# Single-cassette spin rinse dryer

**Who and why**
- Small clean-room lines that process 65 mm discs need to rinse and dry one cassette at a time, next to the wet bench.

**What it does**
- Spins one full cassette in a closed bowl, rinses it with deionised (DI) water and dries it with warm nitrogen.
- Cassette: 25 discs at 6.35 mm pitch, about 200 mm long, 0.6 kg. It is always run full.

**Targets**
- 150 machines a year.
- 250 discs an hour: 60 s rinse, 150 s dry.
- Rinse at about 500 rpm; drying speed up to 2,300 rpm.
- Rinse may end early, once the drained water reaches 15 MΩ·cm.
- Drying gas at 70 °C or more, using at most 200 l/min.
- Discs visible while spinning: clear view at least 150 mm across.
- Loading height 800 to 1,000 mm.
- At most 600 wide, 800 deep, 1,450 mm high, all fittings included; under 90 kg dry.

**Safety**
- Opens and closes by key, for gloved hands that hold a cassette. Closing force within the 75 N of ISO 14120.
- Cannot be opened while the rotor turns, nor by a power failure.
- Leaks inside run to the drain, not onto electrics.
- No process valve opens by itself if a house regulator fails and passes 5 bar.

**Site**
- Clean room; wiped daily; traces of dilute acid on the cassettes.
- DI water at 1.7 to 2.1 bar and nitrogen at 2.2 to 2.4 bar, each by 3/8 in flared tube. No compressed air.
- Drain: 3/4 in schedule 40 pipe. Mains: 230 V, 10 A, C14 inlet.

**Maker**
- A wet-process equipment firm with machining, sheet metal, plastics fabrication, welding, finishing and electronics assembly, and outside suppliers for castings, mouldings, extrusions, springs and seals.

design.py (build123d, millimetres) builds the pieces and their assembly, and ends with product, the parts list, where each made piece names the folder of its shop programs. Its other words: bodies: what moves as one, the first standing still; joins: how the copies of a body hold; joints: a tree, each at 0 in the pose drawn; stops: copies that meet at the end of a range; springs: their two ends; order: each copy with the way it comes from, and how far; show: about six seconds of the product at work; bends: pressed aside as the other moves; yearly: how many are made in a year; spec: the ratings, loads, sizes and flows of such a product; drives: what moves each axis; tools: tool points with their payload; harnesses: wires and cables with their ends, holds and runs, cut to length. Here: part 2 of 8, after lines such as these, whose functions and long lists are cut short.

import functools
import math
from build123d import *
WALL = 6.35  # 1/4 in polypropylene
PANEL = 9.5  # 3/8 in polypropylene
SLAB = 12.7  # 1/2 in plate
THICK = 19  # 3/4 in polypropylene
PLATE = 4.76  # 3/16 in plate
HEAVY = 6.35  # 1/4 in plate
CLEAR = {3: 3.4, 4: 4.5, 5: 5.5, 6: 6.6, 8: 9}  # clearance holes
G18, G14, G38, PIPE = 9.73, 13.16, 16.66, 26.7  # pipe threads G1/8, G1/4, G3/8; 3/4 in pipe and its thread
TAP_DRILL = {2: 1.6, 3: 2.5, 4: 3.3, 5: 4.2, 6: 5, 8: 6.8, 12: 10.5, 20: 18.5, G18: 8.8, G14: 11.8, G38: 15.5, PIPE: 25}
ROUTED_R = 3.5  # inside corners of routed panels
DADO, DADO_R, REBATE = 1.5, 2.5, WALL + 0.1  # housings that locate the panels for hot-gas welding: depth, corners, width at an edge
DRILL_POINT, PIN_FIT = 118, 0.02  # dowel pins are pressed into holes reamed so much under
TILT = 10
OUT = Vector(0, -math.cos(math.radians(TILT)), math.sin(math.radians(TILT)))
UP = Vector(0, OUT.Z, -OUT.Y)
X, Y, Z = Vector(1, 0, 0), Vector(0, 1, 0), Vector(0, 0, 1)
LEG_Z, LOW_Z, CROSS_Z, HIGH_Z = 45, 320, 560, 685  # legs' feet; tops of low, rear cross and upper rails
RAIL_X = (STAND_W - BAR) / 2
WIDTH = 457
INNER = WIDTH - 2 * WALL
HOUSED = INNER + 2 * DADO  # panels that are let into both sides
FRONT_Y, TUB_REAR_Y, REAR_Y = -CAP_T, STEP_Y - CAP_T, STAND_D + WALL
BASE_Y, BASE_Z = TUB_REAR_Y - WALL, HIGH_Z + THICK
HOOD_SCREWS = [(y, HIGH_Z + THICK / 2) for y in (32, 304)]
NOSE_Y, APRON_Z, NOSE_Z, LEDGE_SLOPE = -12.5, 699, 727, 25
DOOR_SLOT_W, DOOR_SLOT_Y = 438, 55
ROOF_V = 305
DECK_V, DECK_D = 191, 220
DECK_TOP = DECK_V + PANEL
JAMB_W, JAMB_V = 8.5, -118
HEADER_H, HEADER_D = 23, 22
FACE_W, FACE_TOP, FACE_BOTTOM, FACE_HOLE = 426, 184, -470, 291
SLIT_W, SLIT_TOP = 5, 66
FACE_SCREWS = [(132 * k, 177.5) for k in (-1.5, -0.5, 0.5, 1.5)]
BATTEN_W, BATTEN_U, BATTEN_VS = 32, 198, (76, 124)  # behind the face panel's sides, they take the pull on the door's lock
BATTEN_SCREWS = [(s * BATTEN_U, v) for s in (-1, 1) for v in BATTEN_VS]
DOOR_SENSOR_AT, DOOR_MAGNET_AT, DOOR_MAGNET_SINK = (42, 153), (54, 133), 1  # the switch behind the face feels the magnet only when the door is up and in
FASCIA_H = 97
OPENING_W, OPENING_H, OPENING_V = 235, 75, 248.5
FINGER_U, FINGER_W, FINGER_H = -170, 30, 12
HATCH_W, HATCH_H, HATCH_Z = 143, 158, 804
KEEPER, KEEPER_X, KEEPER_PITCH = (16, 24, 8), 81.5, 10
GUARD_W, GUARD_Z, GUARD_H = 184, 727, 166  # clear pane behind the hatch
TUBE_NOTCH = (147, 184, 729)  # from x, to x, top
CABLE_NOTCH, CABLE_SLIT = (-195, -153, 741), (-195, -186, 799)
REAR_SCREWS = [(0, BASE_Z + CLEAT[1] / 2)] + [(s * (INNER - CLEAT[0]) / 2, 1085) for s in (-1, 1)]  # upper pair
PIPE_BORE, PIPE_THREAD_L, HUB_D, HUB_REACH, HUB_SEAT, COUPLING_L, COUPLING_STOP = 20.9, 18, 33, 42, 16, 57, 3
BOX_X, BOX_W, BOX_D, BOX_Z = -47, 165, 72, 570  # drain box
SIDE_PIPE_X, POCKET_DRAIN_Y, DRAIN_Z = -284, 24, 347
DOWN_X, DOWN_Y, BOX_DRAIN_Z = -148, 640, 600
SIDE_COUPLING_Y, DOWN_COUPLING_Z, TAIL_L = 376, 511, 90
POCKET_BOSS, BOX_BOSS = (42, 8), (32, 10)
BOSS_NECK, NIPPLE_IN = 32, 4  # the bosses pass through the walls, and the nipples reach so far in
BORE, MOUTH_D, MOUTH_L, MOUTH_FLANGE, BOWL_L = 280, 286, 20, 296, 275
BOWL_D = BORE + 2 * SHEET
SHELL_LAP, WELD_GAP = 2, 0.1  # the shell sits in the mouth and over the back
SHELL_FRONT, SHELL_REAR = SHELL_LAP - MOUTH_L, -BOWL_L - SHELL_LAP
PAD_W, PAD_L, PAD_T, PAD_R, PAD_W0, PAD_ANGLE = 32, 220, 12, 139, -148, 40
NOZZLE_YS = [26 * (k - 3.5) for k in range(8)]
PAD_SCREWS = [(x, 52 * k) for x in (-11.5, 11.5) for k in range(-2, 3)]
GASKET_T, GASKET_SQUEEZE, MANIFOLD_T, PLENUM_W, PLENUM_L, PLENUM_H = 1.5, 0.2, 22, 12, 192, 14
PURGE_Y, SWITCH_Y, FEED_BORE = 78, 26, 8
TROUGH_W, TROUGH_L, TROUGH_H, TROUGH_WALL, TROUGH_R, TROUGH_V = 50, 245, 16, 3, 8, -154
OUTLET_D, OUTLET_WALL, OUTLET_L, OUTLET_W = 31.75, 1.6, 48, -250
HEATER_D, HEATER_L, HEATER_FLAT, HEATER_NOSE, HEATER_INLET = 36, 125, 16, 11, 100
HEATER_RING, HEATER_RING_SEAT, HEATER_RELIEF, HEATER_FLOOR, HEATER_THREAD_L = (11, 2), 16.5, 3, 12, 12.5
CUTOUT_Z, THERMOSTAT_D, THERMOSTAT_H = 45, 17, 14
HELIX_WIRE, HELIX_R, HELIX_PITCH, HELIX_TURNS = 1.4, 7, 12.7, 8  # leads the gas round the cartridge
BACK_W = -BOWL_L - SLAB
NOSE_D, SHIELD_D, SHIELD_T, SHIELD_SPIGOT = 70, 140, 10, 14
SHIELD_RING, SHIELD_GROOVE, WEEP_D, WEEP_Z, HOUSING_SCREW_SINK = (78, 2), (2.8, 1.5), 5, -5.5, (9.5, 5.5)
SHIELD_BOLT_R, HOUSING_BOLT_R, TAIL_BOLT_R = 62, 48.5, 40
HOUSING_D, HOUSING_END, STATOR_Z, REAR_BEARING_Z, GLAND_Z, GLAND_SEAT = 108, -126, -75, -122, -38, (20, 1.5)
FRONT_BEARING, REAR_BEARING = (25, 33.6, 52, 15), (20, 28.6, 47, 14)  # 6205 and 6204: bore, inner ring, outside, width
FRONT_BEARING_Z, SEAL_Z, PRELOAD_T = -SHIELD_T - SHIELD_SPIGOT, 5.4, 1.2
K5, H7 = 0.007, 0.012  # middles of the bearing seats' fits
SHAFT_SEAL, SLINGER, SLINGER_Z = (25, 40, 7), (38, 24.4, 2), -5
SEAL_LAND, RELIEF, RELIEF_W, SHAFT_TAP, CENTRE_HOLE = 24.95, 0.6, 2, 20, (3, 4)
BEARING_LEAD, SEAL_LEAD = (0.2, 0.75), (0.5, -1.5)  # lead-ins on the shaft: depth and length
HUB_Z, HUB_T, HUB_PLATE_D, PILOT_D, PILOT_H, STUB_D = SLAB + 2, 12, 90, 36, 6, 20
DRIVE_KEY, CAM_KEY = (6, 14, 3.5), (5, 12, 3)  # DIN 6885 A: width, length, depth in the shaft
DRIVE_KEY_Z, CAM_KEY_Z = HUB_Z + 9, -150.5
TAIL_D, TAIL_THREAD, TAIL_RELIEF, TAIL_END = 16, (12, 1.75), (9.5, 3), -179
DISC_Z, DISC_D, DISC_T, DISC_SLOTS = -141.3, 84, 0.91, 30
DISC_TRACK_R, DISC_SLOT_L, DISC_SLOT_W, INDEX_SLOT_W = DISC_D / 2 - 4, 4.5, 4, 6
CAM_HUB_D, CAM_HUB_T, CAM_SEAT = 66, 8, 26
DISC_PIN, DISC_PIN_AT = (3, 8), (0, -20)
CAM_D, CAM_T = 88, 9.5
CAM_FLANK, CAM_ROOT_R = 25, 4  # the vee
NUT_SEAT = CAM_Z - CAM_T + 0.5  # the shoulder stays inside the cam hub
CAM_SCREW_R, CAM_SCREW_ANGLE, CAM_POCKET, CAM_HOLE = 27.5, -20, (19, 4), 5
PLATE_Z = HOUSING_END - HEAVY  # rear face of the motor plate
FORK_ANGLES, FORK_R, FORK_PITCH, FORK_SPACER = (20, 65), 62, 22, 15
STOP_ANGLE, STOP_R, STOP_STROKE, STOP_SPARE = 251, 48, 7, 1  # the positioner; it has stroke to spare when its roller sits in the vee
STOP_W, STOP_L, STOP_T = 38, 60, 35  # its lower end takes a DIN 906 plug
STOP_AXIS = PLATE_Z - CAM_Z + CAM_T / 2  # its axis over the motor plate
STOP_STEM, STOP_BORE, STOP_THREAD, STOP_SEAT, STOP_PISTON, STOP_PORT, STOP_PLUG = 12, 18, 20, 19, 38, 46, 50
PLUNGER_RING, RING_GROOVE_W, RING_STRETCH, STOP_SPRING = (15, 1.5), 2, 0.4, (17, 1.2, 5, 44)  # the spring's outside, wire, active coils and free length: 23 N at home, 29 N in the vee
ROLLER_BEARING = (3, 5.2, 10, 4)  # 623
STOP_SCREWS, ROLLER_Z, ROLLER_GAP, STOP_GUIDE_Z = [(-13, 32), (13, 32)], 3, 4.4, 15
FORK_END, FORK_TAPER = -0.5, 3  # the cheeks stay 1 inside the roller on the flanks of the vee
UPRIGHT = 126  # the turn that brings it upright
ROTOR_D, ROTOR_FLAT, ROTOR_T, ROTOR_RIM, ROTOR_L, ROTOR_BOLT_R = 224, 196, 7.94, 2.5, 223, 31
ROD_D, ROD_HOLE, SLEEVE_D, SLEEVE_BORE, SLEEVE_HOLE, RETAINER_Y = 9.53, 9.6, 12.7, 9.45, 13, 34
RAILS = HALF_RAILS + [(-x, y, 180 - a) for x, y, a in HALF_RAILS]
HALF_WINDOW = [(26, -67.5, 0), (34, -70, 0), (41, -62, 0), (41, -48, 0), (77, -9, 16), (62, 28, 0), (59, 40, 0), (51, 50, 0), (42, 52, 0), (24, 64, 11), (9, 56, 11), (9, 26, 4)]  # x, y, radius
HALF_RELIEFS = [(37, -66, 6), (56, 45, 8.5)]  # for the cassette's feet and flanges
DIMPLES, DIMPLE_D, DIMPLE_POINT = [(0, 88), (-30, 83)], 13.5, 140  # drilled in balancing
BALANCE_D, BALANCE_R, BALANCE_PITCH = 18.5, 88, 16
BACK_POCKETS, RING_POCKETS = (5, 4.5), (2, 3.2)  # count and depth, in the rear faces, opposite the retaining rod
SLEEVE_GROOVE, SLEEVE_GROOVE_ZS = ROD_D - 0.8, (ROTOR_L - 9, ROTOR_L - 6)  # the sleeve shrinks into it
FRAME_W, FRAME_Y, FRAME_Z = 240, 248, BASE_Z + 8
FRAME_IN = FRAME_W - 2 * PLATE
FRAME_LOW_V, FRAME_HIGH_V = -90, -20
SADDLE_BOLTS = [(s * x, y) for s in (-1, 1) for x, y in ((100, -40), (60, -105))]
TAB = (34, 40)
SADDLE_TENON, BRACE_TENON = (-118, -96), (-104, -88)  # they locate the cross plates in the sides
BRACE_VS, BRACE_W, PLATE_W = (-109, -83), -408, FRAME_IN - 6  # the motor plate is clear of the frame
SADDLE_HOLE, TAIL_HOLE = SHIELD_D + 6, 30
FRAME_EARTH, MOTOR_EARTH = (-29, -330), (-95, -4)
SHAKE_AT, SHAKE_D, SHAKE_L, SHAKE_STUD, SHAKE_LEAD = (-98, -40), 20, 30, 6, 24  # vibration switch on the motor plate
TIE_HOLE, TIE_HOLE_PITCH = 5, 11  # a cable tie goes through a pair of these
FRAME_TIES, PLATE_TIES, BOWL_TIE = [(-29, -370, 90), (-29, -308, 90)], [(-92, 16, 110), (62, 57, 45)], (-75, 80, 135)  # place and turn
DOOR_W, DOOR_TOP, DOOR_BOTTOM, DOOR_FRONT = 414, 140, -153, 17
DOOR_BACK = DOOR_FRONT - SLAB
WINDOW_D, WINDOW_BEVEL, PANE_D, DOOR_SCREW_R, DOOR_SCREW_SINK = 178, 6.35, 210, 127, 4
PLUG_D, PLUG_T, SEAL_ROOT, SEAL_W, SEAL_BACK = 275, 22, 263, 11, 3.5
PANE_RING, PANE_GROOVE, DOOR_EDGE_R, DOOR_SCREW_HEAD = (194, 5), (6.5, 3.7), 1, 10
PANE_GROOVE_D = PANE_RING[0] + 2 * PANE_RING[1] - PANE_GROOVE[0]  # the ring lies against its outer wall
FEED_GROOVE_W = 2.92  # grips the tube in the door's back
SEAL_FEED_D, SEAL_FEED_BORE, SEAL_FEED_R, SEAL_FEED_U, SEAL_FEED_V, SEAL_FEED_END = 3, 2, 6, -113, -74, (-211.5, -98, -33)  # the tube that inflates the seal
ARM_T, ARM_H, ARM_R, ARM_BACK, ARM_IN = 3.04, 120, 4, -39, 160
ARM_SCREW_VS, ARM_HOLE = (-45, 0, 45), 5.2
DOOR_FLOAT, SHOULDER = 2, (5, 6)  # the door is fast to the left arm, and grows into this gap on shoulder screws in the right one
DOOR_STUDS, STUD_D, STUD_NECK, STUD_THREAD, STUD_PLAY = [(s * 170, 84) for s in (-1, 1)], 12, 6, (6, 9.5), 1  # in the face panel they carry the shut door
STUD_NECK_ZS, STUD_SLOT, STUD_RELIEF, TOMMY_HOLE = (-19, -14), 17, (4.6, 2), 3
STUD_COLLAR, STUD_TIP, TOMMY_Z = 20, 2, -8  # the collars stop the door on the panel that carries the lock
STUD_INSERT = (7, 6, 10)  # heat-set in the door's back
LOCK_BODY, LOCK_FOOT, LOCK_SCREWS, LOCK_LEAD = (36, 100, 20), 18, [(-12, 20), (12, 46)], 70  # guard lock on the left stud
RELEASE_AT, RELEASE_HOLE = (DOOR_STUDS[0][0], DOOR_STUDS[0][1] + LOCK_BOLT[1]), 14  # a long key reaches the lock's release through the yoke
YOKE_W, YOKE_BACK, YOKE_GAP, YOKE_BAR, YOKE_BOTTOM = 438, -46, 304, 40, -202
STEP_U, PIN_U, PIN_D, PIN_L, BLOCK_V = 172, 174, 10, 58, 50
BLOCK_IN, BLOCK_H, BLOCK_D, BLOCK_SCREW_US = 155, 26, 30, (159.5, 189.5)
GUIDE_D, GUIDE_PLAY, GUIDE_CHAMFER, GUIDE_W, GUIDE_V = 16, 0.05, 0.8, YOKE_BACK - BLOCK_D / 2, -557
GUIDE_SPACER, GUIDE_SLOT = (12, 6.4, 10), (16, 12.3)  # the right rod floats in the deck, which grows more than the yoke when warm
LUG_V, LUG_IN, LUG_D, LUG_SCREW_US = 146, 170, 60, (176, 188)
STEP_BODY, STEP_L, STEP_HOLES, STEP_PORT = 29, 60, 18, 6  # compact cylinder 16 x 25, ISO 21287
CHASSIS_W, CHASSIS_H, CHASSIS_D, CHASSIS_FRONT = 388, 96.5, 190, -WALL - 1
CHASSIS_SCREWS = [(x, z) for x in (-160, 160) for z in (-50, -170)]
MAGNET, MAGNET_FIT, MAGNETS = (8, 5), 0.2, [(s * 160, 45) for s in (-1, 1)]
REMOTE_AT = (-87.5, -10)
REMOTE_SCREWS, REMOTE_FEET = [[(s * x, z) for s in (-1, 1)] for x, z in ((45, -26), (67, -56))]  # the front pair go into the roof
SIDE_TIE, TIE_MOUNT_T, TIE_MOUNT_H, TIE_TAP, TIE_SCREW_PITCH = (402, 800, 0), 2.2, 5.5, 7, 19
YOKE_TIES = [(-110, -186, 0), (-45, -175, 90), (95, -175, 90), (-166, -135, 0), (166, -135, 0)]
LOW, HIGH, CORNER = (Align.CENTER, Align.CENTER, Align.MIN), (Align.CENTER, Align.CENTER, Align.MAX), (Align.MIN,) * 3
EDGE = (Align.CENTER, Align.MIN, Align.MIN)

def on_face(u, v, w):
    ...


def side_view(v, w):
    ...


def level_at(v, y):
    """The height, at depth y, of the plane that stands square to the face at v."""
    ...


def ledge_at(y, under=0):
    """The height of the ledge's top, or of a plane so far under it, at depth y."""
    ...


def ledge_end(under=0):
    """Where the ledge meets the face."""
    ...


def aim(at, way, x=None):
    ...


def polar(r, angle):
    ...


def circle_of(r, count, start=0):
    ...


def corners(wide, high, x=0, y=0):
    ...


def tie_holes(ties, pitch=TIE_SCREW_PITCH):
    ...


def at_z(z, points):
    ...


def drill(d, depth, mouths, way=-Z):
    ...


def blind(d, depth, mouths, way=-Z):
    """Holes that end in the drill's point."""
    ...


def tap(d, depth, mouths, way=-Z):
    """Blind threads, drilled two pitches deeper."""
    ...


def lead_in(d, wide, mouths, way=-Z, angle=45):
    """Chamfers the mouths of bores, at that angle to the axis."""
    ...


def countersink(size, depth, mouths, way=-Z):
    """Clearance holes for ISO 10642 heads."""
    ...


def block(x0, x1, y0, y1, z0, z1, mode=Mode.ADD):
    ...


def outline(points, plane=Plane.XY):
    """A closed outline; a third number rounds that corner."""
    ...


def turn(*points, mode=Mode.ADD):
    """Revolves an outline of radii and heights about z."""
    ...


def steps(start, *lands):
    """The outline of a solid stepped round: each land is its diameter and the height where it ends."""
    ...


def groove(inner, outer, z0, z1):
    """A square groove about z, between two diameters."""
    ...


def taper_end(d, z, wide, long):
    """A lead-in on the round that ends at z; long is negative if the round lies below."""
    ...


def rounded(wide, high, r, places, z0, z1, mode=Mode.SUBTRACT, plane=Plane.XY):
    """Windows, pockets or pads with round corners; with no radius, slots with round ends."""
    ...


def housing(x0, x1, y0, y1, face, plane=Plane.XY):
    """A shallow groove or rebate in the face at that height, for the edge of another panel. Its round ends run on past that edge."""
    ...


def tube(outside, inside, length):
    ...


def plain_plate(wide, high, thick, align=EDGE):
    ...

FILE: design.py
def pipe_boss(outside, length):
    """Set through a wall and welded, with a 3/4 in pipe thread."""
    with BuildPart() as part:
        Cylinder(outside / 2, length, align=LOW)
        Cylinder(BOSS_NECK / 2, WALL, align=HIGH)
        drill(PIPE, length + WALL, [(0, 0, length)])
        taper_end(BOSS_NECK, -WALL, 0.5, 0.5)
    return part.part


def nipple(length):
    """Its lower end has a 3/4 in pipe thread, and its upper end is cemented."""
    with BuildPart() as part:
        add(tube(PIPE, PIPE_BORE, length))
        taper_end(PIPE, 0, 1, 1)
    return part.part


def make_pocket_boss():
    return pipe_boss(*POCKET_BOSS)


def make_drain_box_boss():
    return pipe_boss(*BOX_BOSS)


def make_pocket_nipple():
    return nipple(NIPPLE_IN - WIDTH / 2 - SIDE_PIPE_X - HUB_SEAT)


def make_front_side_pipe():
    return tube(PIPE, PIPE_BORE, SIDE_COUPLING_Y - POCKET_DRAIN_Y - HUB_SEAT - COUPLING_STOP / 2)


def make_rear_side_pipe():
    return tube(PIPE, PIPE_BORE, DOWN_Y - SIDE_COUPLING_Y - HUB_SEAT - COUPLING_STOP / 2)


def make_cross_pipe():
    return tube(PIPE, PIPE_BORE, DOWN_X - SIDE_PIPE_X - 2 * HUB_SEAT)


def make_box_pipe():
    return nipple(NIPPLE_IN + BOX_X - DOWN_X - HUB_SEAT)


def make_upper_down_pipe():
    return tube(PIPE, PIPE_BORE, BOX_DRAIN_Z - DOWN_COUPLING_Z - HUB_SEAT - COUPLING_STOP / 2)


def make_lower_down_pipe():
    return tube(PIPE, PIPE_BORE, DOWN_COUPLING_Z - DRAIN_Z - HUB_SEAT - COUPLING_STOP / 2)


def make_tail_pipe():
    return tube(PIPE, PIPE_BORE, TAIL_L)  # 3/4 in schedule 40 spigot for the house drain


# ---------------------------------------------------------------- hood and panels

def hood_side(outer):
    under_roof, inner = ROOF_V - WALL + DADO, WALL * (1 - outer)
    with BuildPart() as part:
        extrude(outline([(FRONT_Y, HIGH_Z), (REAR_Y, HIGH_Z), (REAR_Y, level_at(under_roof, REAR_Y)), side_view(under_roof, 0), ledge_end(WALL),
                         (NOSE_Y, ledge_at(NOSE_Y, WALL)), (NOSE_Y, APRON_Z), (FRONT_Y, APRON_Z, ROUTED_R)]), amount=WALL)
        housing(0, DECK_D, DECK_V, DECK_TOP, inner, Plane((*side_view(0, 0), 0), (-OUT.Y, -OUT.Z, 0), Z))
        housing(NOSE_Y, NOSE_Y + SLAB, APRON_Z, NOSE_Z, inner)
        housing(FRONT_Y - ROUTED_R, FRONT_Y + WALL, HIGH_Z, APRON_Z, inner)  # sets the hood over the pocket's front
        countersink(5, WALL, at_z(WALL * outer, HOOD_SCREWS), -Z if outer else Z)
    return part.part


def make_hood_left_side():
    with BuildPart() as part:
        add(hood_side(0))
        drill(3, WALL, at_z(WALL, tie_holes([SIDE_TIE])))
    return part.part


def make_hood_right_side():
    return hood_side(1)


def make_roof():
    deep = round((REAR_Y - on_face(0, ROOF_V, 0).Y) / UP.Z)
    with BuildPart() as part:
        Box(WIDTH, deep, WALL, align=EDGE)
        for x in (-WIDTH / 2, INNER / 2):
            housing(x, x + WALL, 0, deep, 0)
        drill(4, WALL, [(REMOTE_AT[0] + x, -REMOTE_AT[1] - z, WALL) for x, z in REMOTE_SCREWS])
    return part.part


LEDGE = Pos(0, NOSE_Y, NOSE_Z) * Rot(LEDGE_SLOPE, 0, 0)


def along_ledge(y):
    return (y - NOSE_Y) / math.cos(math.radians(LEDGE_SLOPE))


def ledge_section():
    """Its top lies on z = 0; the front edge is bevelled upright and the rear edge to the face."""
    deep = along_ledge(ledge_end()[0])
    return [(0, 0), (deep, 0), (deep - WALL * math.tan(math.radians(LEDGE_SLOPE + TILT)), -WALL), (-WALL * math.tan(math.radians(LEDGE_SLOPE)), -WALL)]


def apron_section():
    return [(0, 0), (SLAB, 0), (SLAB, ledge_at(NOSE_Y + SLAB, WALL) - APRON_Z), (0, ledge_at(NOSE_Y, WALL) - APRON_Z)]


def make_ledge():
    deep, slot = along_ledge(ledge_end()[0]), along_ledge(DOOR_SLOT_Y)
    with BuildPart() as part:
        extrude(outline(ledge_section(), Plane.YZ), amount=WIDTH / 2, both=True)
        rounded(DOOR_SLOT_W, deep, ROUTED_R, [(0, slot + deep / 2)], -WALL, 0)
    return part.part


def make_apron():
    with BuildPart() as part:
        extrude(outline(apron_section(), Plane.YZ), amount=HOUSED / 2, both=True)
    return part.part


def make_deck():
    with BuildPart() as part:
        Box(HOUSED, DECK_D, PANEL, align=EDGE)
        drill(CLEAR[6], PANEL, [(-RAIL_X, -GUIDE_W, PANEL)])
        rounded(*GUIDE_SLOT, 0, [(RAIL_X, -GUIDE_W)], 0, PANEL)
        drill(CLEAR[4], PANEL, [(x, -z - CHASSIS_FRONT, PANEL) for x, z in CHASSIS_SCREWS])
    return part.part


@functools.cache
def make_jamb():
    return plain_plate(JAMB_W, DECK_V - JAMB_V, PANEL)


@functools.cache
def make_batten():
    """About the line of its screws, with the hood's side toward +x."""
    wall = INNER / 2 - BATTEN_U
    with BuildPart() as part:
        block(wall - BATTEN_W, wall, SLIT_TOP, DECK_V - HEADER_H, -THICK / 2, THICK / 2)
        drill(5, THICK, [(0, v, THICK / 2) for v in BATTEN_VS])
    return part.part


def make_header():
    """Under the deck's front edge, rebated for the face panel."""
    half = INNER / 2 - JAMB_W
    with BuildPart() as part:
        block(-half, half, -HEADER_H, 0, -HEADER_D, 0)
        block(-half, half, -HEADER_H, FACE_TOP + 0.5 - DECK_V, -PANEL, 0, Mode.SUBTRACT)
        drill(4, HEADER_D, [(u, v - DECK_V, 0) for u, v in FACE_SCREWS])
    return part.part


def lock_screws():
    return [(DOOR_STUDS[0][0] + x, DOOR_STUDS[0][1] + y) for x, y in LOCK_SCREWS]


def make_face_panel():
    half = [(FACE_W / 2 - SLIT_W, FACE_BOTTOM), (FACE_W / 2 - SLIT_W, SLIT_TOP, ROUTED_R), (FACE_W / 2, SLIT_TOP), (FACE_W / 2, FACE_TOP)]  # the door's arms run beside it
    with BuildPart() as part:
        extrude(outline(half + [(-p[0], *p[1:]) for p in half[::-1]]), amount=-PANEL)
        drill(FACE_HOLE, PANEL, [(0, 0, 0)])
        countersink(4, PANEL, at_z(0, FACE_SCREWS + [DOOR_SENSOR_AT] + lock_screws()))
        countersink(5, PANEL, at_z(0, BATTEN_SCREWS))
        drill(STUD_D + STUD_PLAY, PANEL, at_z(0, DOOR_STUDS[:1]))
        rounded(STUD_SLOT, STUD_D + STUD_PLAY, 0, DOOR_STUDS[1:], -PANEL, 0)
    return part.part


def make_fascia():
    """The lift-out panel round the controller."""
    with BuildPart() as part:
        Box(INNER - 1, FASCIA_H, WALL, align=EDGE)
        rounded(OPENING_W, OPENING_H, 6.5, [(0, OPENING_V - DECK_TOP)], 0, WALL)
        rounded(FINGER_W, 2 * FINGER_H, 2, [(FINGER_U, FASCIA_H)], 0, WALL)
        drill(MAGNET[0] - MAGNET_FIT, MAGNET[1] - 1, at_z(0, MAGNETS), Z)
    return part.part


def keeper_screws():
    return corners(2 * KEEPER_X, KEEPER_PITCH, 0, HATCH_Z)


def make_rear_panel():
    """Its outer face lies on z = 0."""
    with BuildPart() as part:
        Box(INNER - 1, math.floor(level_at(ROOF_V - WALL, REAR_Y) - BASE_Z), WALL, align=EDGE)
        rounded(HATCH_W, HATCH_H, 8, [(0, HATCH_Z - BASE_Z)], 0, WALL)
        for x0, x1, top in (TUBE_NOTCH, CABLE_NOTCH, CABLE_SLIT):
            rounded(x1 - x0, 2 * (top - BASE_Z), 4, [((x0 + x1) / 2, 0)], 0, WALL)
        countersink(5, WALL, [(x, z - BASE_Z, 0) for x, z in REAR_SCREWS], Z)
        drill(3, WALL, [(x, z - BASE_Z, WALL) for x, z in keeper_screws()])
    return part.part


def make_hatch_guard():
    """Keeps fingers from the spinning cam and disc."""
    with BuildPart() as part:
        rounded(GUARD_W, GUARD_H, 6, [(0, GUARD_H / 2)], 0, PLATE, Mode.ADD)
        drill(CLEAR[4], PLATE, [(x, z - GUARD_Z, PLATE) for x, z in keeper_screws()])
    return part.part


@functools.cache
def make_keeper():
    with BuildPart() as part:
        rounded(*KEEPER[:2], 1.5, [(0, 0)], 0, KEEPER[2], Mode.ADD)
        countersink(3, KEEPER[2], [(0, s * KEEPER_PITCH / 2, KEEPER[2]) for s in (-1, 1)])
    return part.part


# ---------------------------------------------------------------- bowl

def pad_place(side):
    """On the shell, z outward and y toward the rear. Water is on the left (-1), nitrogen on the right."""
    return Rot(0, 0, -side * PAD_ANGLE) * Pos(0, PAD_R, PAD_W0) * Rot(-90, 0, 0)


def shell_windows():
    """For the pads and the trough: angle of the middle, angle across, and both ends along the axis."""
    across = [2 * math.degrees(math.asin((wide + 2 * WELD_GAP) / BORE)) for wide in (PAD_W, TROUGH_W)]
    return [(90 + s * PAD_ANGLE, across[0], PAD_W0 - PAD_L / 2 - WELD_GAP, PAD_W0 + PAD_L / 2 + WELD_GAP) for s in (-1, 1)] + [(270, across[1], SHELL_REAR, SHELL_REAR + TROUGH_L + WELD_GAP)]


def make_bowl_shell():
    """Rolled, with its TIG seam on top."""
    with BuildPart() as part:
        turn((BORE / 2, SHELL_FRONT), (BOWL_D / 2, SHELL_FRONT), (BOWL_D / 2, SHELL_REAR), (BORE / 2, SHELL_REAR))
        for middle, across, z0, z1 in shell_windows():
            edge = Plane.XZ.rotated((0, 0, middle - across / 2))
            revolve(outline([(BORE / 2 - 1, z0), (BOWL_D, z0), (BOWL_D, z1), (BORE / 2 - 1, z1)], edge), Axis.Z, across, mode=Mode.SUBTRACT)
    return part.part


def make_bowl_mouth():
    with BuildPart() as part:
        turn(*steps(-MOUTH_L, (MOUTH_FLANGE, -SLAB), (MOUTH_D, 0)))
        turn(*steps(-MOUTH_L, (BOWL_D + 2 * WELD_GAP, SHELL_FRONT), (BORE, 0)), mode=Mode.SUBTRACT)
        lead_in(BORE, 1, [(0, 0, 0)], angle=20)  # for the door seal
    return part.part


def make_bowl_back():
    with BuildPart() as part:
        turn(*steps(0, (BOWL_D, SLAB - SHELL_LAP), (BORE - 2 * WELD_GAP, SLAB)))
        drill(NOSE_D, SLAB, [(0, 0, SLAB)])
        lead_in(NOSE_D, 0.8, [(0, 0, 0)], Z)
        tap(6, 7.6, at_z(0, circle_of(SHIELD_BOLT_R, 4, 45) + SADDLE_BOLTS), Z)
        tap(3, TIE_TAP, at_z(0, tie_holes([BOWL_TIE])), Z)
    return part.part


@functools.cache
def make_nozzle_pad():
    with BuildPart() as part:
        Box(PAD_W, PAD_L, PAD_T, align=LOW)
        drill(G18, PAD_T, [(0, y, PAD_T) for y in NOZZLE_YS])
        tap(4, 8, at_z(PAD_T, PAD_SCREWS))
    return part.part


def make_trough():
    """From the bowl's back toward -y. Its rim follows the bore, so that no water stands."""
    with BuildPart() as part:
        block(-TROUGH_W / 2, TROUGH_W / 2, -TROUGH_L, 0, 0, TROUGH_H)
        rounded(TROUGH_W - 2 * TROUGH_WALL, TROUGH_L - 2 * TROUGH_WALL, TROUGH_R, [(0, -TROUGH_L / 2)], TROUGH_WALL, TROUGH_H)
        drill(BORE, TROUGH_L, [(0, 0, -TROUGH_V)], -Y)
        drill(OUTLET_D + WELD_GAP, TROUGH_WALL, [(0, SHELL_REAR - OUTLET_W, TROUGH_WALL)])
    return part.part


def make_bowl_outlet():
    return tube(OUTLET_D, OUTLET_D - 2 * OUTLET_WALL, OUTLET_L)  # 1-1/4 in tube


@functools.cache
def make_manifold_gasket():
    with BuildPart() as part:
        Box(PAD_W, PAD_L, GASKET_T, align=LOW)
        rounded(PLENUM_W, PLENUM_L, 0, [(0, 0)], 0, GASKET_T)
        drill(CLEAR[4], GASKET_T, at_z(GASKET_T, PAD_SCREWS))
    return part.part


FEED = aim((0, PAD_L / 2, MANIFOLD_T / 2), Y)  # G1/4 in a manifold's rear end


def manifold(*port_ys):
    with BuildPart() as part:
        Box(PAD_W, PAD_L, MANIFOLD_T, align=LOW)
        rounded(PLENUM_W, PLENUM_L, 0, [(0, 0)], 0, PLENUM_H)
        drill(CLEAR[4], MANIFOLD_T, at_z(MANIFOLD_T, PAD_SCREWS))
        tap(G14, HEATER_NOSE + 2.5, [FEED.position], -Y)
        drill(G18, MANIFOLD_T - PLENUM_H, [(0, y, MANIFOLD_T) for y in port_ys])
    return part.part


def make_water_manifold():
    return manifold(PURGE_Y)


def make_gas_manifold():
    with BuildPart() as part:
        add(manifold(PURGE_Y, SWITCH_Y))
        lead_in(G14, (HEATER_RING_SEAT - G14) / 2, [FEED.position], -Y)  # seat of the heater's O-ring
    return part.part


def make_heater_body():
    """Nitrogen enters at the side, winds round the cartridge and leaves by the G1/4 nose. Its shoulder is skimmed at fitting, so that the flat ends up underneath."""
    with BuildPart() as part:
        turn(*steps(-HEATER_NOSE, (G14, 0), (HEATER_D, HEATER_L)))
        taper_end(G14, -HEATER_NOSE, 0.9, 0.9)
        groove(HEATER_RING[0], HEATER_D, -HEATER_RELIEF, 0)  # thread relief, in which the O-ring lies
        blind(TAP_DRILL[G38], HEATER_L - HEATER_FLOOR, [(0, 0, HEATER_L)])
        drill(G38, HEATER_THREAD_L, [(0, 0, HEATER_L)])
        drill(FEED_BORE, HEATER_L / 2, [(0, 0, -HEATER_NOSE)], Z)
        block(HEATER_FLAT, HEATER_D, -HEATER_D, HEATER_D, 0, HEATER_L, Mode.SUBTRACT)  # flat for the inlet and the cut-out
        drill(G18, HEATER_FLAT - 5, [(HEATER_FLAT, 0, HEATER_INLET)], -X)
        tap(4, 5.1, [(HEATER_FLAT, 0, CUTOUT_Z)], -X)
    return part.part


def make_heater_helix():
    """Fills the gap between cartridge and bore, so that the gas takes 250 W from the cartridge at 140 C and leaves at 90 C."""
    with BuildPart() as part:
        with BuildLine():
            path = Helix(HELIX_PITCH, HELIX_PITCH * HELIX_TURNS, HELIX_R)
        with BuildSketch(Plane(path @ 0, z_dir=path % 0)):
            Circle(HELIX_WIRE / 2)
        sweep(path=path, is_frenet=True)
    return part.part


# ---------------------------------------------------------------- frame

def side_cutout(v0, v1, w0, w1, r=0):
    extrude(outline([(*side_view(*p), r) for p in ((v0, w0), (v1, w0), (v1, w1), (v0, w1))]), amount=PLATE, mode=Mode.SUBTRACT)


@functools.cache
def make_frame_side():
    rear = on_face(0, FRAME_HIGH_V, BACK_W + PLATE_Z)
    with BuildPart() as part:
        extrude(outline([(FRAME_Y, FRAME_Z), (rear.Y - (rear.Z - FRAME_Z) * UP.Y / UP.Z, FRAME_Z), (rear.Y, rear.Z), side_view(FRAME_HIGH_V, BACK_W),
                         (*side_view(FRAME_LOW_V, BACK_W), 4), (FRAME_Y, level_at(FRAME_LOW_V, FRAME_Y), 10)]), amount=PLATE)
        side_cutout(-84, -38, -396, -312, 8)
        side_cutout(-133, -107, -255, -175, 8)
        for (v0, v1), w in ((SADDLE_TENON, BACK_W - HEAVY), (BRACE_TENON, BRACE_W)):
            side_cutout(v0 - WELD_GAP, v1 + WELD_GAP, w - WELD_GAP, w + HEAVY + WELD_GAP)
        drill(4, PLATE, [(*side_view(*FRAME_EARTH), PLATE)])
        drill(TIE_HOLE, PLATE, [(*side_view(*p), PLATE) for p in tie_holes(FRAME_TIES, TIE_HOLE_PITCH)])
    return part.part


def make_saddle():
    with BuildPart() as part:
        block(-FRAME_IN / 2, FRAME_IN / 2, -132, FRAME_HIGH_V, 0, HEAVY)
        block(-FRAME_W / 2, FRAME_W / 2, *SADDLE_TENON, 0, HEAVY)
        drill(SADDLE_HOLE, HEAVY, [(0, 0, HEAVY)])
        drill(CLEAR[6], HEAVY, at_z(HEAVY, SADDLE_BOLTS))
    return part.part


def make_frame_brace():
    with BuildPart() as part:
        block(-FRAME_IN / 2, FRAME_IN / 2, *BRACE_VS, 0, HEAVY)
        block(-FRAME_W / 2, FRAME_W / 2, *BRACE_TENON, 0, HEAVY)
    return part.part


STOP = Pos(0, 0, PLATE_Z - STOP_AXIS) * Rot(0, 0, STOP_ANGLE + 90) * Pos(0, -STOP_R, 0) * Rot(90, 0, 0)  # z away from the cam, y toward the motor plate


def fork_screws():
    return [tuple((Rot(0, 0, a) * Pos(FORK_R, s * FORK_PITCH / 2)).position)[:2] for a in FORK_ANGLES for s in (-1, 1)]


def make_motor_plate():
    """On the motor's tail alone. The motor hangs by its front shield, and comes out to the rear with this plate."""
    half = [(PLATE_W / 2, -110), (PLATE_W / 2, 10, 10), (60, 80, 10)]
    with BuildPart() as part:
        extrude(outline(half + [(-p[0], *p[1:]) for p in half[::-1]]), amount=HEAVY)
        drill(TAIL_HOLE, HEAVY, [(0, 0, HEAVY)])
        drill(48, HEAVY, [(78, -108, HEAVY)])  # way for hoses
        drill(CLEAR[5], HEAVY, at_z(HEAVY, circle_of(TAIL_BOLT_R, 4)))
        drill(3, HEAVY, at_z(HEAVY, fork_screws()))
        drill(SHAKE_STUD, HEAVY, [(*SHAKE_AT, HEAVY)])
        drill(TIE_HOLE, HEAVY, at_z(HEAVY, tie_holes(PLATE_TIES, TIE_HOLE_PITCH)))
        drill(4, HEAVY, at_z(HEAVY, [tuple((STOP * Pos(x, 0, z)).position)[:2] for x, z in STOP_SCREWS] + [MOTOR_EARTH]))
    return part.part


@functools.cache
def make_frame_foot():
    with BuildPart() as part:
        Box(*TAB, HEAVY, align=LOW)
        drill(CLEAR[8], HEAVY, [(0, 0, HEAVY)])
    return part.part


# ---------------------------------------------------------------- spindle

def make_front_shield():
    bore, ring, outside, wide = FRONT_BEARING
    with BuildPart() as part:
        turn(*steps(FRONT_BEARING_Z, (FRAMELESS_MOTOR_OD, -SHIELD_T), (SHIELD_D, 0), (NOSE_D - 0.05, SLAB)))
        chamfer(part.edges().group_by(Axis.Z)[-1] + part.edges().group_by(Axis.Z)[0], 0.5)
        turn(*steps(FRONT_BEARING_Z, (outside + H7, FRONT_BEARING_Z + wide), (46, 1), (32, SEAL_Z), (SHAFT_SEAL[1], SLAB)), mode=Mode.SUBTRACT)
        lead_in(outside + H7, 0.5, [(0, 0, FRONT_BEARING_Z)], Z, 30)
        lead_in(SHAFT_SEAL[1], 0.4, [(0, 0, SLAB)], angle=20)
        groove(sum(SHIELD_RING) - SHIELD_GROOVE[0], sum(SHIELD_RING) + SHIELD_GROOVE[0], -SHIELD_GROOVE[1], 0)
        drill(CLEAR[6], SHIELD_T, at_z(0, circle_of(SHIELD_BOLT_R, 4, 45)))
        for d, depth in ((CLEAR[5], SHIELD_T), HOUSING_SCREW_SINK):
            drill(d, depth, at_z(0, circle_of(HOUSING_BOLT_R, 4, 45)))
        drill(WEEP_D, SHIELD_D / 2, [(0, -SHIELD_D / 2, WEEP_Z)], Y)  # what passes the seal drains here, ahead of the bearing
    return part.part


def make_motor_housing():
    bore, ring, outside, wide = REAR_BEARING
    with BuildPart() as part:
        turn(*steps(HOUSING_END, (HOUSING_D, -SHIELD_T)))
        chamfer(part.edges().filter_by(GeomType.CIRCLE), 0.5)
        turn(*steps(HOUSING_END, (40, REAR_BEARING_Z - PRELOAD_T), (outside + H7, REAR_BEARING_Z + wide), (82.5, STATOR_Z), (FRAMELESS_MOTOR_OD + 0.05, -SHIELD_T)), mode=Mode.SUBTRACT)
        lead_in(outside + H7, 0.5, [(0, 0, REAR_BEARING_Z + wide)], angle=30)
        lead_in(FRAMELESS_MOTOR_OD + 0.05, 0.6, [(0, 0, -SHIELD_T)], angle=30)
        tap(5, 14, at_z(-SHIELD_T, circle_of(HOUSING_BOLT_R, 4, 45)))
        tap(5, 12, at_z(HOUSING_END, circle_of(TAIL_BOLT_R, 4)), Z)
        drill(*GLAND_SEAT, [(0, HOUSING_D / 2, GLAND_Z)], -Y)
        drill(12, 14, [(0, HOUSING_D / 2, GLAND_Z)], -Y)  # M12 x 1.5 for the leads' gland
    return part.part


def key_seat(key, d, z):
    wide, long, deep = key
    rounded(wide, long, 0, [(0, z)], d / 2 - deep, d, plane=Plane.YZ)


def keyway_depth(key, d):
    """From the axis to the keyway's floor in the hub."""
    wide, long, deep = key
    return d / 2 + wide - deep + 0.3


def keyway(key, d, z0, z1):
    block(0, keyway_depth(key, d), -key[0] / 2, key[0] / 2, z0, z1, Mode.SUBTRACT)


def journals():
    """The shaft's ground rounds: diameter, from, to."""
    rear, front = REAR_BEARING_Z + REAR_BEARING[3], FRONT_BEARING_Z + FRONT_BEARING[3]
    return [(REAR_BEARING[0] + K5, REAR_BEARING_Z - 1, rear - RELIEF_W), (FRONT_BEARING[0] + K5, FRONT_BEARING_Z + RELIEF_W, front + 1), (SEAL_LAND, front + 1, HUB_Z)]


def make_shaft():
    end, collar = HUB_Z + HUB_T + PILOT_H - 0.5, REAR_BEARING_Z + REAR_BEARING[3]
    rear, front, seal = journals()
    with BuildPart() as part:
        turn(*steps(TAIL_END, (TAIL_THREAD[0], NUT_SEAT), (TAIL_D - 0.02, DISC_Z), (rear[0] - 2 * BEARING_LEAD[0], rear[1]), (rear[0], collar), (26, STATOR_Z - 5), (55, STATOR_Z - 2),
                    (FRAMELESS_MOTOR_BORE - 0.05, STATOR_Z + FRAMELESS_MOTOR_STACK + 2), (31, FRONT_BEARING_Z), (front[0], front[2]), (seal[0], seal[2]), (STUB_D - 0.02, end)))
        chamfer(part.edges().group_by(Axis.Z)[0] + part.edges().group_by(Axis.Z)[-1], 1.1)
        taper_end(rear[0], rear[1], *BEARING_LEAD)
        taper_end(SEAL_LAND, HUB_Z, *SEAL_LEAD)  # for the seal's lip
        for d, z0, z1 in ((rear[0], rear[2], collar), (front[0], FRONT_BEARING_Z, front[1]), (TAIL_D, DISC_Z - RELIEF, DISC_Z)):  # reliefs at the shoulders
            groove(round(d) - RELIEF, d + 1, z0, z1)
        groove(TAIL_RELIEF[0], TAIL_D, NUT_SEAT - TAIL_RELIEF[1], NUT_SEAT)
        key_seat(DRIVE_KEY, STUB_D, DRIVE_KEY_Z)
        key_seat(CAM_KEY, TAIL_D, CAM_KEY_Z)
        tap(8, SHAFT_TAP, [(0, 0, end)])
        blind(*CENTRE_HOLE, [(0, 0, TAIL_END)], Z)
    return part.part

def make_drive_plate():
    with BuildPart() as part:
        turn(*steps(0, (HUB_PLATE_D, HUB_T), (PILOT_D - 0.04, HUB_T + PILOT_H)))
        chamfer(part.edges().group_by(Axis.Z)[-1], 1)
        drill(STUB_D, HUB_T + PILOT_H, [(0, 0, 0)], Z)
        lead_in(STUB_D, 0.5, [(0, 0, 0)], Z)
        keyway(DRIVE_KEY, STUB_D, 0, HUB_T + PILOT_H)
        drill(6, HUB_T, at_z(HUB_T, circle_of(ROTOR_BOLT_R, 2, -UPRIGHT)))
    return part.part


def make_encoder_disc():
    with BuildPart() as part:
        with BuildSketch():
            Circle(DISC_D / 2)
            Circle(TAIL_D / 2 + 0.05, mode=Mode.SUBTRACT)
            with PolarLocations(DISC_TRACK_R, DISC_SLOTS, FORK_ANGLES[0] - UPRIGHT):
                Rectangle(DISC_SLOT_L, DISC_SLOT_W, mode=Mode.SUBTRACT)
            with PolarLocations(DISC_TRACK_R, 1, FORK_ANGLES[0] - UPRIGHT):
                Rectangle(DISC_SLOT_L, INDEX_SLOT_W, mode=Mode.SUBTRACT)  # the wide slot marks upright
        extrude(amount=DISC_T)
        drill(DISC_PIN[0] + 0.2, DISC_T, [(*DISC_PIN_AT, DISC_T)])
    return part.part


def make_cam_hub():
    with BuildPart() as part:
        turn(*steps(-CAM_T, (CAM_SEAT - 0.05, 0), (CAM_HUB_D, CAM_HUB_T)))
        chamfer(part.edges().group_by(Axis.Z)[0], 0.5)
        drill(TAIL_D, CAM_T + CAM_HUB_T, [(0, 0, CAM_HUB_T)])
        lead_in(TAIL_D, 0.3, [(0, 0, CAM_HUB_T)])
        drill(DISC_PIN[0] - PIN_FIT, CAM_HUB_T, [(*DISC_PIN_AT, CAM_HUB_T)])  # the pin keys the encoder disc
        keyway(CAM_KEY, TAIL_D, -CAM_T, CAM_HUB_T)
        drill(5, CAM_HUB_T, at_z(CAM_HUB_T, circle_of(CAM_SCREW_R, 2, CAM_SCREW_ANGLE)))
    return part.part


def make_cam():
    """The drive creeps to the encoder's wide slot, within 6 degrees; the positioner's roller then finds the vee, and holds the rotor upright with 0.5 N m."""
    low = STOP_ANGLE - UPRIGHT
    root = Vector(polar(STOP_R + ROLLER_Z - STOP_STROKE - (ROLLER_BEARING[2] / 2 + 0.02) / math.cos(math.radians(CAM_FLANK)), low))
    flanks = [root + Vector(polar(CAM_D / 4, low + s * (90 - CAM_FLANK))) for s in (-1, 1)]
    with BuildPart() as part:
        add(tube(CAM_D, CAM_SEAT, CAM_T))
        extrude(outline([(root.X, root.Y, CAM_ROOT_R)] + [(p.X, p.Y) for p in flanks]), amount=CAM_T, mode=Mode.SUBTRACT)
        drill(CLEAR[5], CAM_T, at_z(CAM_T, circle_of(CAM_SCREW_R, 2, CAM_SCREW_ANGLE)))
        lead_in(CAM_SEAT, 0.5, [(0, 0, CAM_T)])
        drill(*CAM_POCKET, [(*polar(27, a), 0) for a in (25, 72, 119)], Z)  # balancing pockets
        drill(CAM_HOLE, CAM_T, [(*polar(24, 72), CAM_T)])
    return part.part


def make_positioner_body():
    with BuildPart() as part:
        block(-STOP_W / 2, STOP_W / 2, STOP_AXIS - STOP_T, STOP_AXIS, 0, STOP_L)
        turn(*steps(0, (STOP_STEM, STOP_SEAT), (STOP_BORE, STOP_PORT - 1.5), (TAP_DRILL[STOP_THREAD], STOP_PLUG - 2.5), (STOP_THREAD, STOP_L)), mode=Mode.SUBTRACT)
        lead_in(STOP_BORE, (TAP_DRILL[STOP_THREAD] - STOP_BORE) / 2, [(0, 0, STOP_PORT - 1.5)], angle=DRILL_POINT / 2)
        rounded(5.6, STOP_STROKE + STOP_SPARE + 5.6, 0, [(0, STOP_GUIDE_Z - (STOP_STROKE + STOP_SPARE) / 2)], 0, STOP_T, plane=Plane.XZ)  # the guide screw's head runs here
        drill(CLEAR[4], STOP_T, [(x, STOP_AXIS, z) for x, z in STOP_SCREWS], -Y)
        tap(5, 5.5, [(STOP_W / 2, 0, STOP_PORT)], -X)
        drill(2, STOP_W / 2, [(STOP_W / 2, 0, STOP_PORT)], -X)
    return part.part


def ring_groove(ring, z):
    """For an O-ring of that bore and a cord of 1.5, on a round about z."""
    groove(ring[0] + RING_STRETCH, 2 * ring[0], z - RING_GROOVE_W / 2, z + RING_GROOVE_W / 2)


def make_positioner_plunger():
    with BuildPart() as part:
        turn(*steps(FORK_END, (STOP_STEM - 0.06, STOP_PISTON), (STOP_BORE - 0.1, STOP_PISTON + 6), (8, STOP_PLUG)))
        chamfer(part.edges().group_by(Axis.Z)[0], FORK_TAPER)
        ring_groove(PLUNGER_RING, STOP_PISTON + 3)
        block(-STOP_STEM, STOP_STEM, -ROLLER_GAP / 2, ROLLER_GAP / 2, FORK_END, ROLLER_Z + 6, Mode.SUBTRACT)  # fork for the roller
        drill(ROLLER_BEARING[0] - PIN_FIT, STOP_STEM, [(0, STOP_STEM / 2, ROLLER_Z)], -Y)
        tap(3, 7.5, [(0, -STOP_STEM / 2, STOP_GUIDE_Z)], Y)
    return part.part


def make_positioner_spring():
    return tube(STOP_SPRING[0], STOP_SPRING[0] - 2 * STOP_SPRING[1], STOP_PISTON - STOP_SEAT)


# ---------------------------------------------------------------- rotor

def balance_pockets(count):
    return [polar(BALANCE_R, 270 + (k - (count - 1) / 2) * BALANCE_PITCH) for k in range(count)]


def rotor_disc(pockets, depth):
    turn((0, 0), (ROTOR_D / 2, 0), (ROTOR_D / 2, ROTOR_RIM), (ROTOR_FLAT / 2, ROTOR_T), (0, ROTOR_T))
    drill(BALANCE_D, depth, at_z(0, balance_pockets(pockets)), Z)


def make_rotor_back():
    with BuildPart() as part:
        rotor_disc(*BACK_POCKETS)
        drill(PILOT_D, ROTOR_T, [(0, 0, ROTOR_T)])
        lead_in(PILOT_D, 0.5, [(0, 0, 0)], Z)
        drill(CLEAR[6], ROTOR_T, at_z(ROTOR_T, circle_of(ROTOR_BOLT_R, 2)))
        drill(ROD_HOLE, ROTOR_T, [(x, y, ROTOR_T) for x, y, a in RAILS] + [(0, RETAINER_Y, ROTOR_T)])
    return part.part


def rotor_window():
    """The cassette passes it."""
    shape = outline(HALF_WINDOW + [(-x, y, r) for x, y, r in HALF_WINDOW[::-1]])
    with BuildSketch() as sketch:
        add(shape)
        for x, y, r in HALF_RELIEFS:
            with Locations((-x, y), (x, y)):
                Circle(r)
    return sketch.sketch


def make_rotor_ring():
    with BuildPart() as part:
        rotor_disc(*RING_POCKETS)
        extrude(rotor_window(), amount=ROTOR_T, mode=Mode.SUBTRACT)
        drill(ROD_HOLE, ROTOR_T, [(x, y, ROTOR_T) for x, y, a in RAILS])
        drill(SLEEVE_HOLE, ROTOR_T, [(0, RETAINER_Y, ROTOR_T)])
        lead_in(SLEEVE_HOLE, 0.4, [(0, RETAINER_Y, ROTOR_T)])
        with Locations(*at_z(ROTOR_T, DIMPLES)):
            Cone(0, DIMPLE_D / 2, DIMPLE_D / 2 / math.tan(math.radians(DIMPLE_POINT / 2)), align=HIGH, mode=Mode.SUBTRACT)
    return part.part


@functools.cache
def make_rotor_rail():
    with BuildPart() as part:
        Cylinder(ROD_D / 2, ROTOR_L, align=LOW)
        extrude(outline([(0, ROTOR_L), (ROD_D, ROTOR_L), (ROD_D, ROTOR_L - ROD_D)], Plane.XZ), amount=ROD_D, both=True, mode=Mode.SUBTRACT)  # lead-in for the cassette
    return part.part


def make_retaining_rod():
    with BuildPart() as part:
        Cylinder(ROD_D / 2, ROTOR_L, align=LOW)
        taper_end(ROD_D, ROTOR_L, 0.4, -1)  # for the sleeve
        groove(SLEEVE_GROOVE, SLEEVE_D, *SLEEVE_GROOVE_ZS)
    return part.part


def make_rod_sleeve():
    return tube(SLEEVE_D, SLEEVE_BORE, ROTOR_L - ROTOR_T)


# ---------------------------------------------------------------- door and its lift

def feed_groove():
    """Runs out at the door's left edge."""
    with BuildSketch() as sketch:
        SlotCenterPoint(((SEAL_FEED_U + SEAL_FEED_END[0]) / 2, SEAL_FEED_V), (SEAL_FEED_U, SEAL_FEED_V), FEED_GROOVE_W)
    return sketch.sketch


def make_door_plate():
    with BuildPart() as part:
        block(-DOOR_W / 2, DOOR_W / 2, DOOR_BOTTOM, DOOR_TOP, 0, SLAB)
        fillet(part.edges().group_by(Axis.Z)[-1], DOOR_EDGE_R)
        turn((0, 0), (WINDOW_D / 2, 0), (WINDOW_D / 2, SLAB - WINDOW_BEVEL), (WINDOW_D / 2 + WINDOW_BEVEL, SLAB), (0, SLAB), mode=Mode.SUBTRACT)
        for d, depth in ((CLEAR[5], SLAB), (DOOR_SCREW_HEAD, DOOR_SCREW_SINK)):
            drill(d, depth, at_z(SLAB, circle_of(DOOR_SCREW_R, 4, 45)))
        for s in (-1, 1):
            tap(4, 15, [(s * DOOR_W / 2, v, SLAB / 2) for v in ARM_SCREW_VS], -s * X)
        drill(MAGNET[0] - MAGNET_FIT, MAGNET[1] + DOOR_MAGNET_SINK, [(*DOOR_MAGNET_AT, 0)], Z)
        drill(STUD_INSERT[0], STUD_INSERT[2] + 0.5, at_z(0, DOOR_STUDS), Z)
        extrude(feed_groove(), amount=SEAL_FEED_D, mode=Mode.SUBTRACT)
    return part.part


@functools.cache
def make_door_stud():
    """Its collar seats on the face panel, and the lock's bolt closes on its neck."""
    (d, long), (head, body) = STUD_THREAD, STUD_NECK_ZS
    with BuildPart() as part:
        turn(*steps(-PLUG_T, (STUD_D, -DOOR_BACK), (STUD_COLLAR, 0), (d, long)))
        groove(STUD_NECK, 2 * STUD_D, head, body)
        groove(STUD_RELIEF[0], 2 * d, 0, STUD_RELIEF[1])
        taper_end(STUD_D, -PLUG_T, STUD_TIP, STUD_TIP)
        taper_end(d, long, 0.6, -0.6)
        drill(TOMMY_HOLE, STUD_D, [(0, STUD_D / 2, TOMMY_Z)], -Y)
    return part.part


def make_window():
    with BuildPart() as part:
        Cylinder(PANE_D / 2, WALL, align=HIGH)
    return part.part


def feed_channel():
    with BuildSketch() as sketch:
        with Locations((SEAL_FEED_U - 10, SEAL_FEED_V)):
            SlotOverall(24, SEAL_FEED_D + 1)
    return sketch.sketch


def make_seal_carrier():
    """Clamps the window to the door, and carries the inflatable seal into the bowl's mouth."""
    channel = SEAL_BACK - PLUG_T
    with BuildPart() as part:
        turn((PANE_D / 2 + 0.5, 0), (PLUG_D / 2, 0), (PLUG_D / 2, -PLUG_T), (WINDOW_D / 2 + 14, -PLUG_T), (WINDOW_D / 2 + 4, -2 * WALL), (WINDOW_D / 2 + 4, -WALL), (PANE_D / 2 + 0.5, -WALL))
        taper_end(PLUG_D, -PLUG_T, 1.5, 1.5)
        groove(SEAL_ROOT, PLUG_D, channel, channel + SEAL_W)
        groove(PANE_GROOVE_D - PANE_GROOVE[0], PANE_GROOVE_D + PANE_GROOVE[0], -WALL - PANE_GROOVE[1], -WALL)
        tap(5, 14, at_z(0, circle_of(DOOR_SCREW_R, 4, 45)))
        extrude(feed_channel(), amount=channel + SEAL_W, mode=Mode.SUBTRACT)
    return part.part


def seal_feed_path():
    """From the seal along the groove in the door's back, and through the slit under the left arm."""
    (u, v, w), sunk = SEAL_FEED_END, DOOR_BACK + SEAL_FEED_D / 2
    return [(SEAL_FEED_U, SEAL_FEED_V, DOOR_BACK + SEAL_BACK + SEAL_W / 2 - PLUG_T), (SEAL_FEED_U, SEAL_FEED_V, sunk), (u, SEAL_FEED_V, sunk), (u, SEAL_FEED_V, w), SEAL_FEED_END]


def make_seal_feed():
    return swept_tube(seal_feed_path(), SEAL_FEED_R, SEAL_FEED_D, SEAL_FEED_BORE)


@functools.cache
def make_door_arm():
    """Drawn for the door's right edge; half a turn about the bowl's axis gives the left one."""
    edge = DOOR_W / 2 + DOOR_FLOAT
    with BuildPart() as part:
        extrude(outline([(edge, DOOR_FRONT - 1), (edge + ARM_T, DOOR_FRONT - 1), (edge + ARM_T, ARM_BACK, ARM_R + ARM_T), (ARM_IN, ARM_BACK), (ARM_IN, ARM_BACK + ARM_T), (edge, ARM_BACK + ARM_T, ARM_R)], Plane.XZ), amount=ARM_H / 2, both=True)
        drill(ARM_HOLE, ARM_T, [(edge, v, DOOR_BACK + SLAB / 2) for v in ARM_SCREW_VS], X)
        drill(CLEAR[5], ARM_T, [(PIN_U, s * BLOCK_V, ARM_BACK) for s in (-1, 1)], Z)
        drill(CLEAR[4], ARM_T, [(STEP_U, 0, ARM_BACK)], Z)
    return part.part


@functools.cache
def make_step_pin():
    with BuildPart() as part:
        Cylinder(PIN_D / 2, PIN_L, align=HIGH)  # h6 as sold
        chamfer(part.edges().group_by(Axis.Z)[0], 1)
        tap(5, 12, [(0, 0, 0)])
    return part.part


def block_screws():
    return [(s * u, t * BLOCK_V) for s in (-1, 1) for t in (-1, 1) for u in BLOCK_SCREW_US]


def lug_screws():
    return [(s * u, LUG_V + SLAB / 2) for s in (-1, 1) for u in LUG_SCREW_US]


def step_screws():
    return [p for s in (-1, 1) for p in corners(STEP_HOLES, STEP_HOLES, s * STEP_U)]


def make_yoke():
    half = [(YOKE_W / 2, YOKE_BOTTOM, 20), (YOKE_W / 2, LUG_V + SLAB + 2, 3), (YOKE_GAP / 2, LUG_V + SLAB + 2, 12), (YOKE_GAP / 2, YOKE_BOTTOM + YOKE_BAR, 40)]
    with BuildPart() as part:
        extrude(outline(half + [(-x, y, r) for x, y, r in half[::-1]]), amount=PLATE)
        drill(12, PLATE, at_z(PLATE, corners(2 * PIN_U, 2 * BLOCK_V) + [(-STEP_U, 0), (STEP_U, 0)]))
        drill(RELEASE_HOLE, PLATE, [(*RELEASE_AT, PLATE)])
        countersink(4, PLATE, at_z(PLATE, block_screws() + lug_screws() + step_screws()))
        drill(TIE_HOLE, PLATE, at_z(PLATE, tie_holes(YOKE_TIES, TIE_HOLE_PITCH)))
    return part.part


@functools.cache
def make_carriage_block():
    """About its step pin; the guide rod passes along y."""
    guide = [(RAIL_X - PIN_U, s * BLOCK_H / 2, -BLOCK_D / 2) for s in (-1, 1)]
    with BuildPart() as part:
        block(BLOCK_IN - PIN_U, YOKE_W / 2 - PIN_U, -BLOCK_H / 2, BLOCK_H / 2, -BLOCK_D, 0)
        drill(LINEAR_BALL_BUSH_D, LINEAR_BALL_BUSH_L, [(0, 0, 0)])  # the ball bush lies between this shoulder and the yoke
        drill(PIN_D + 4, BLOCK_D, [(0, 0, 0)])
        lead_in(LINEAR_BALL_BUSH_D, 0.5, [(0, 0, 0)])
        drill(FLANGED_BUSH_OD, BLOCK_H, guide[:1], Y)
        for mouth, way in zip(guide, (Y, -Y)):
            lead_in(FLANGED_BUSH_OD, 0.5, [mouth], way)
        tap(4, 14, [(u - PIN_U, 0, 0) for u in BLOCK_SCREW_US])
    return part.part
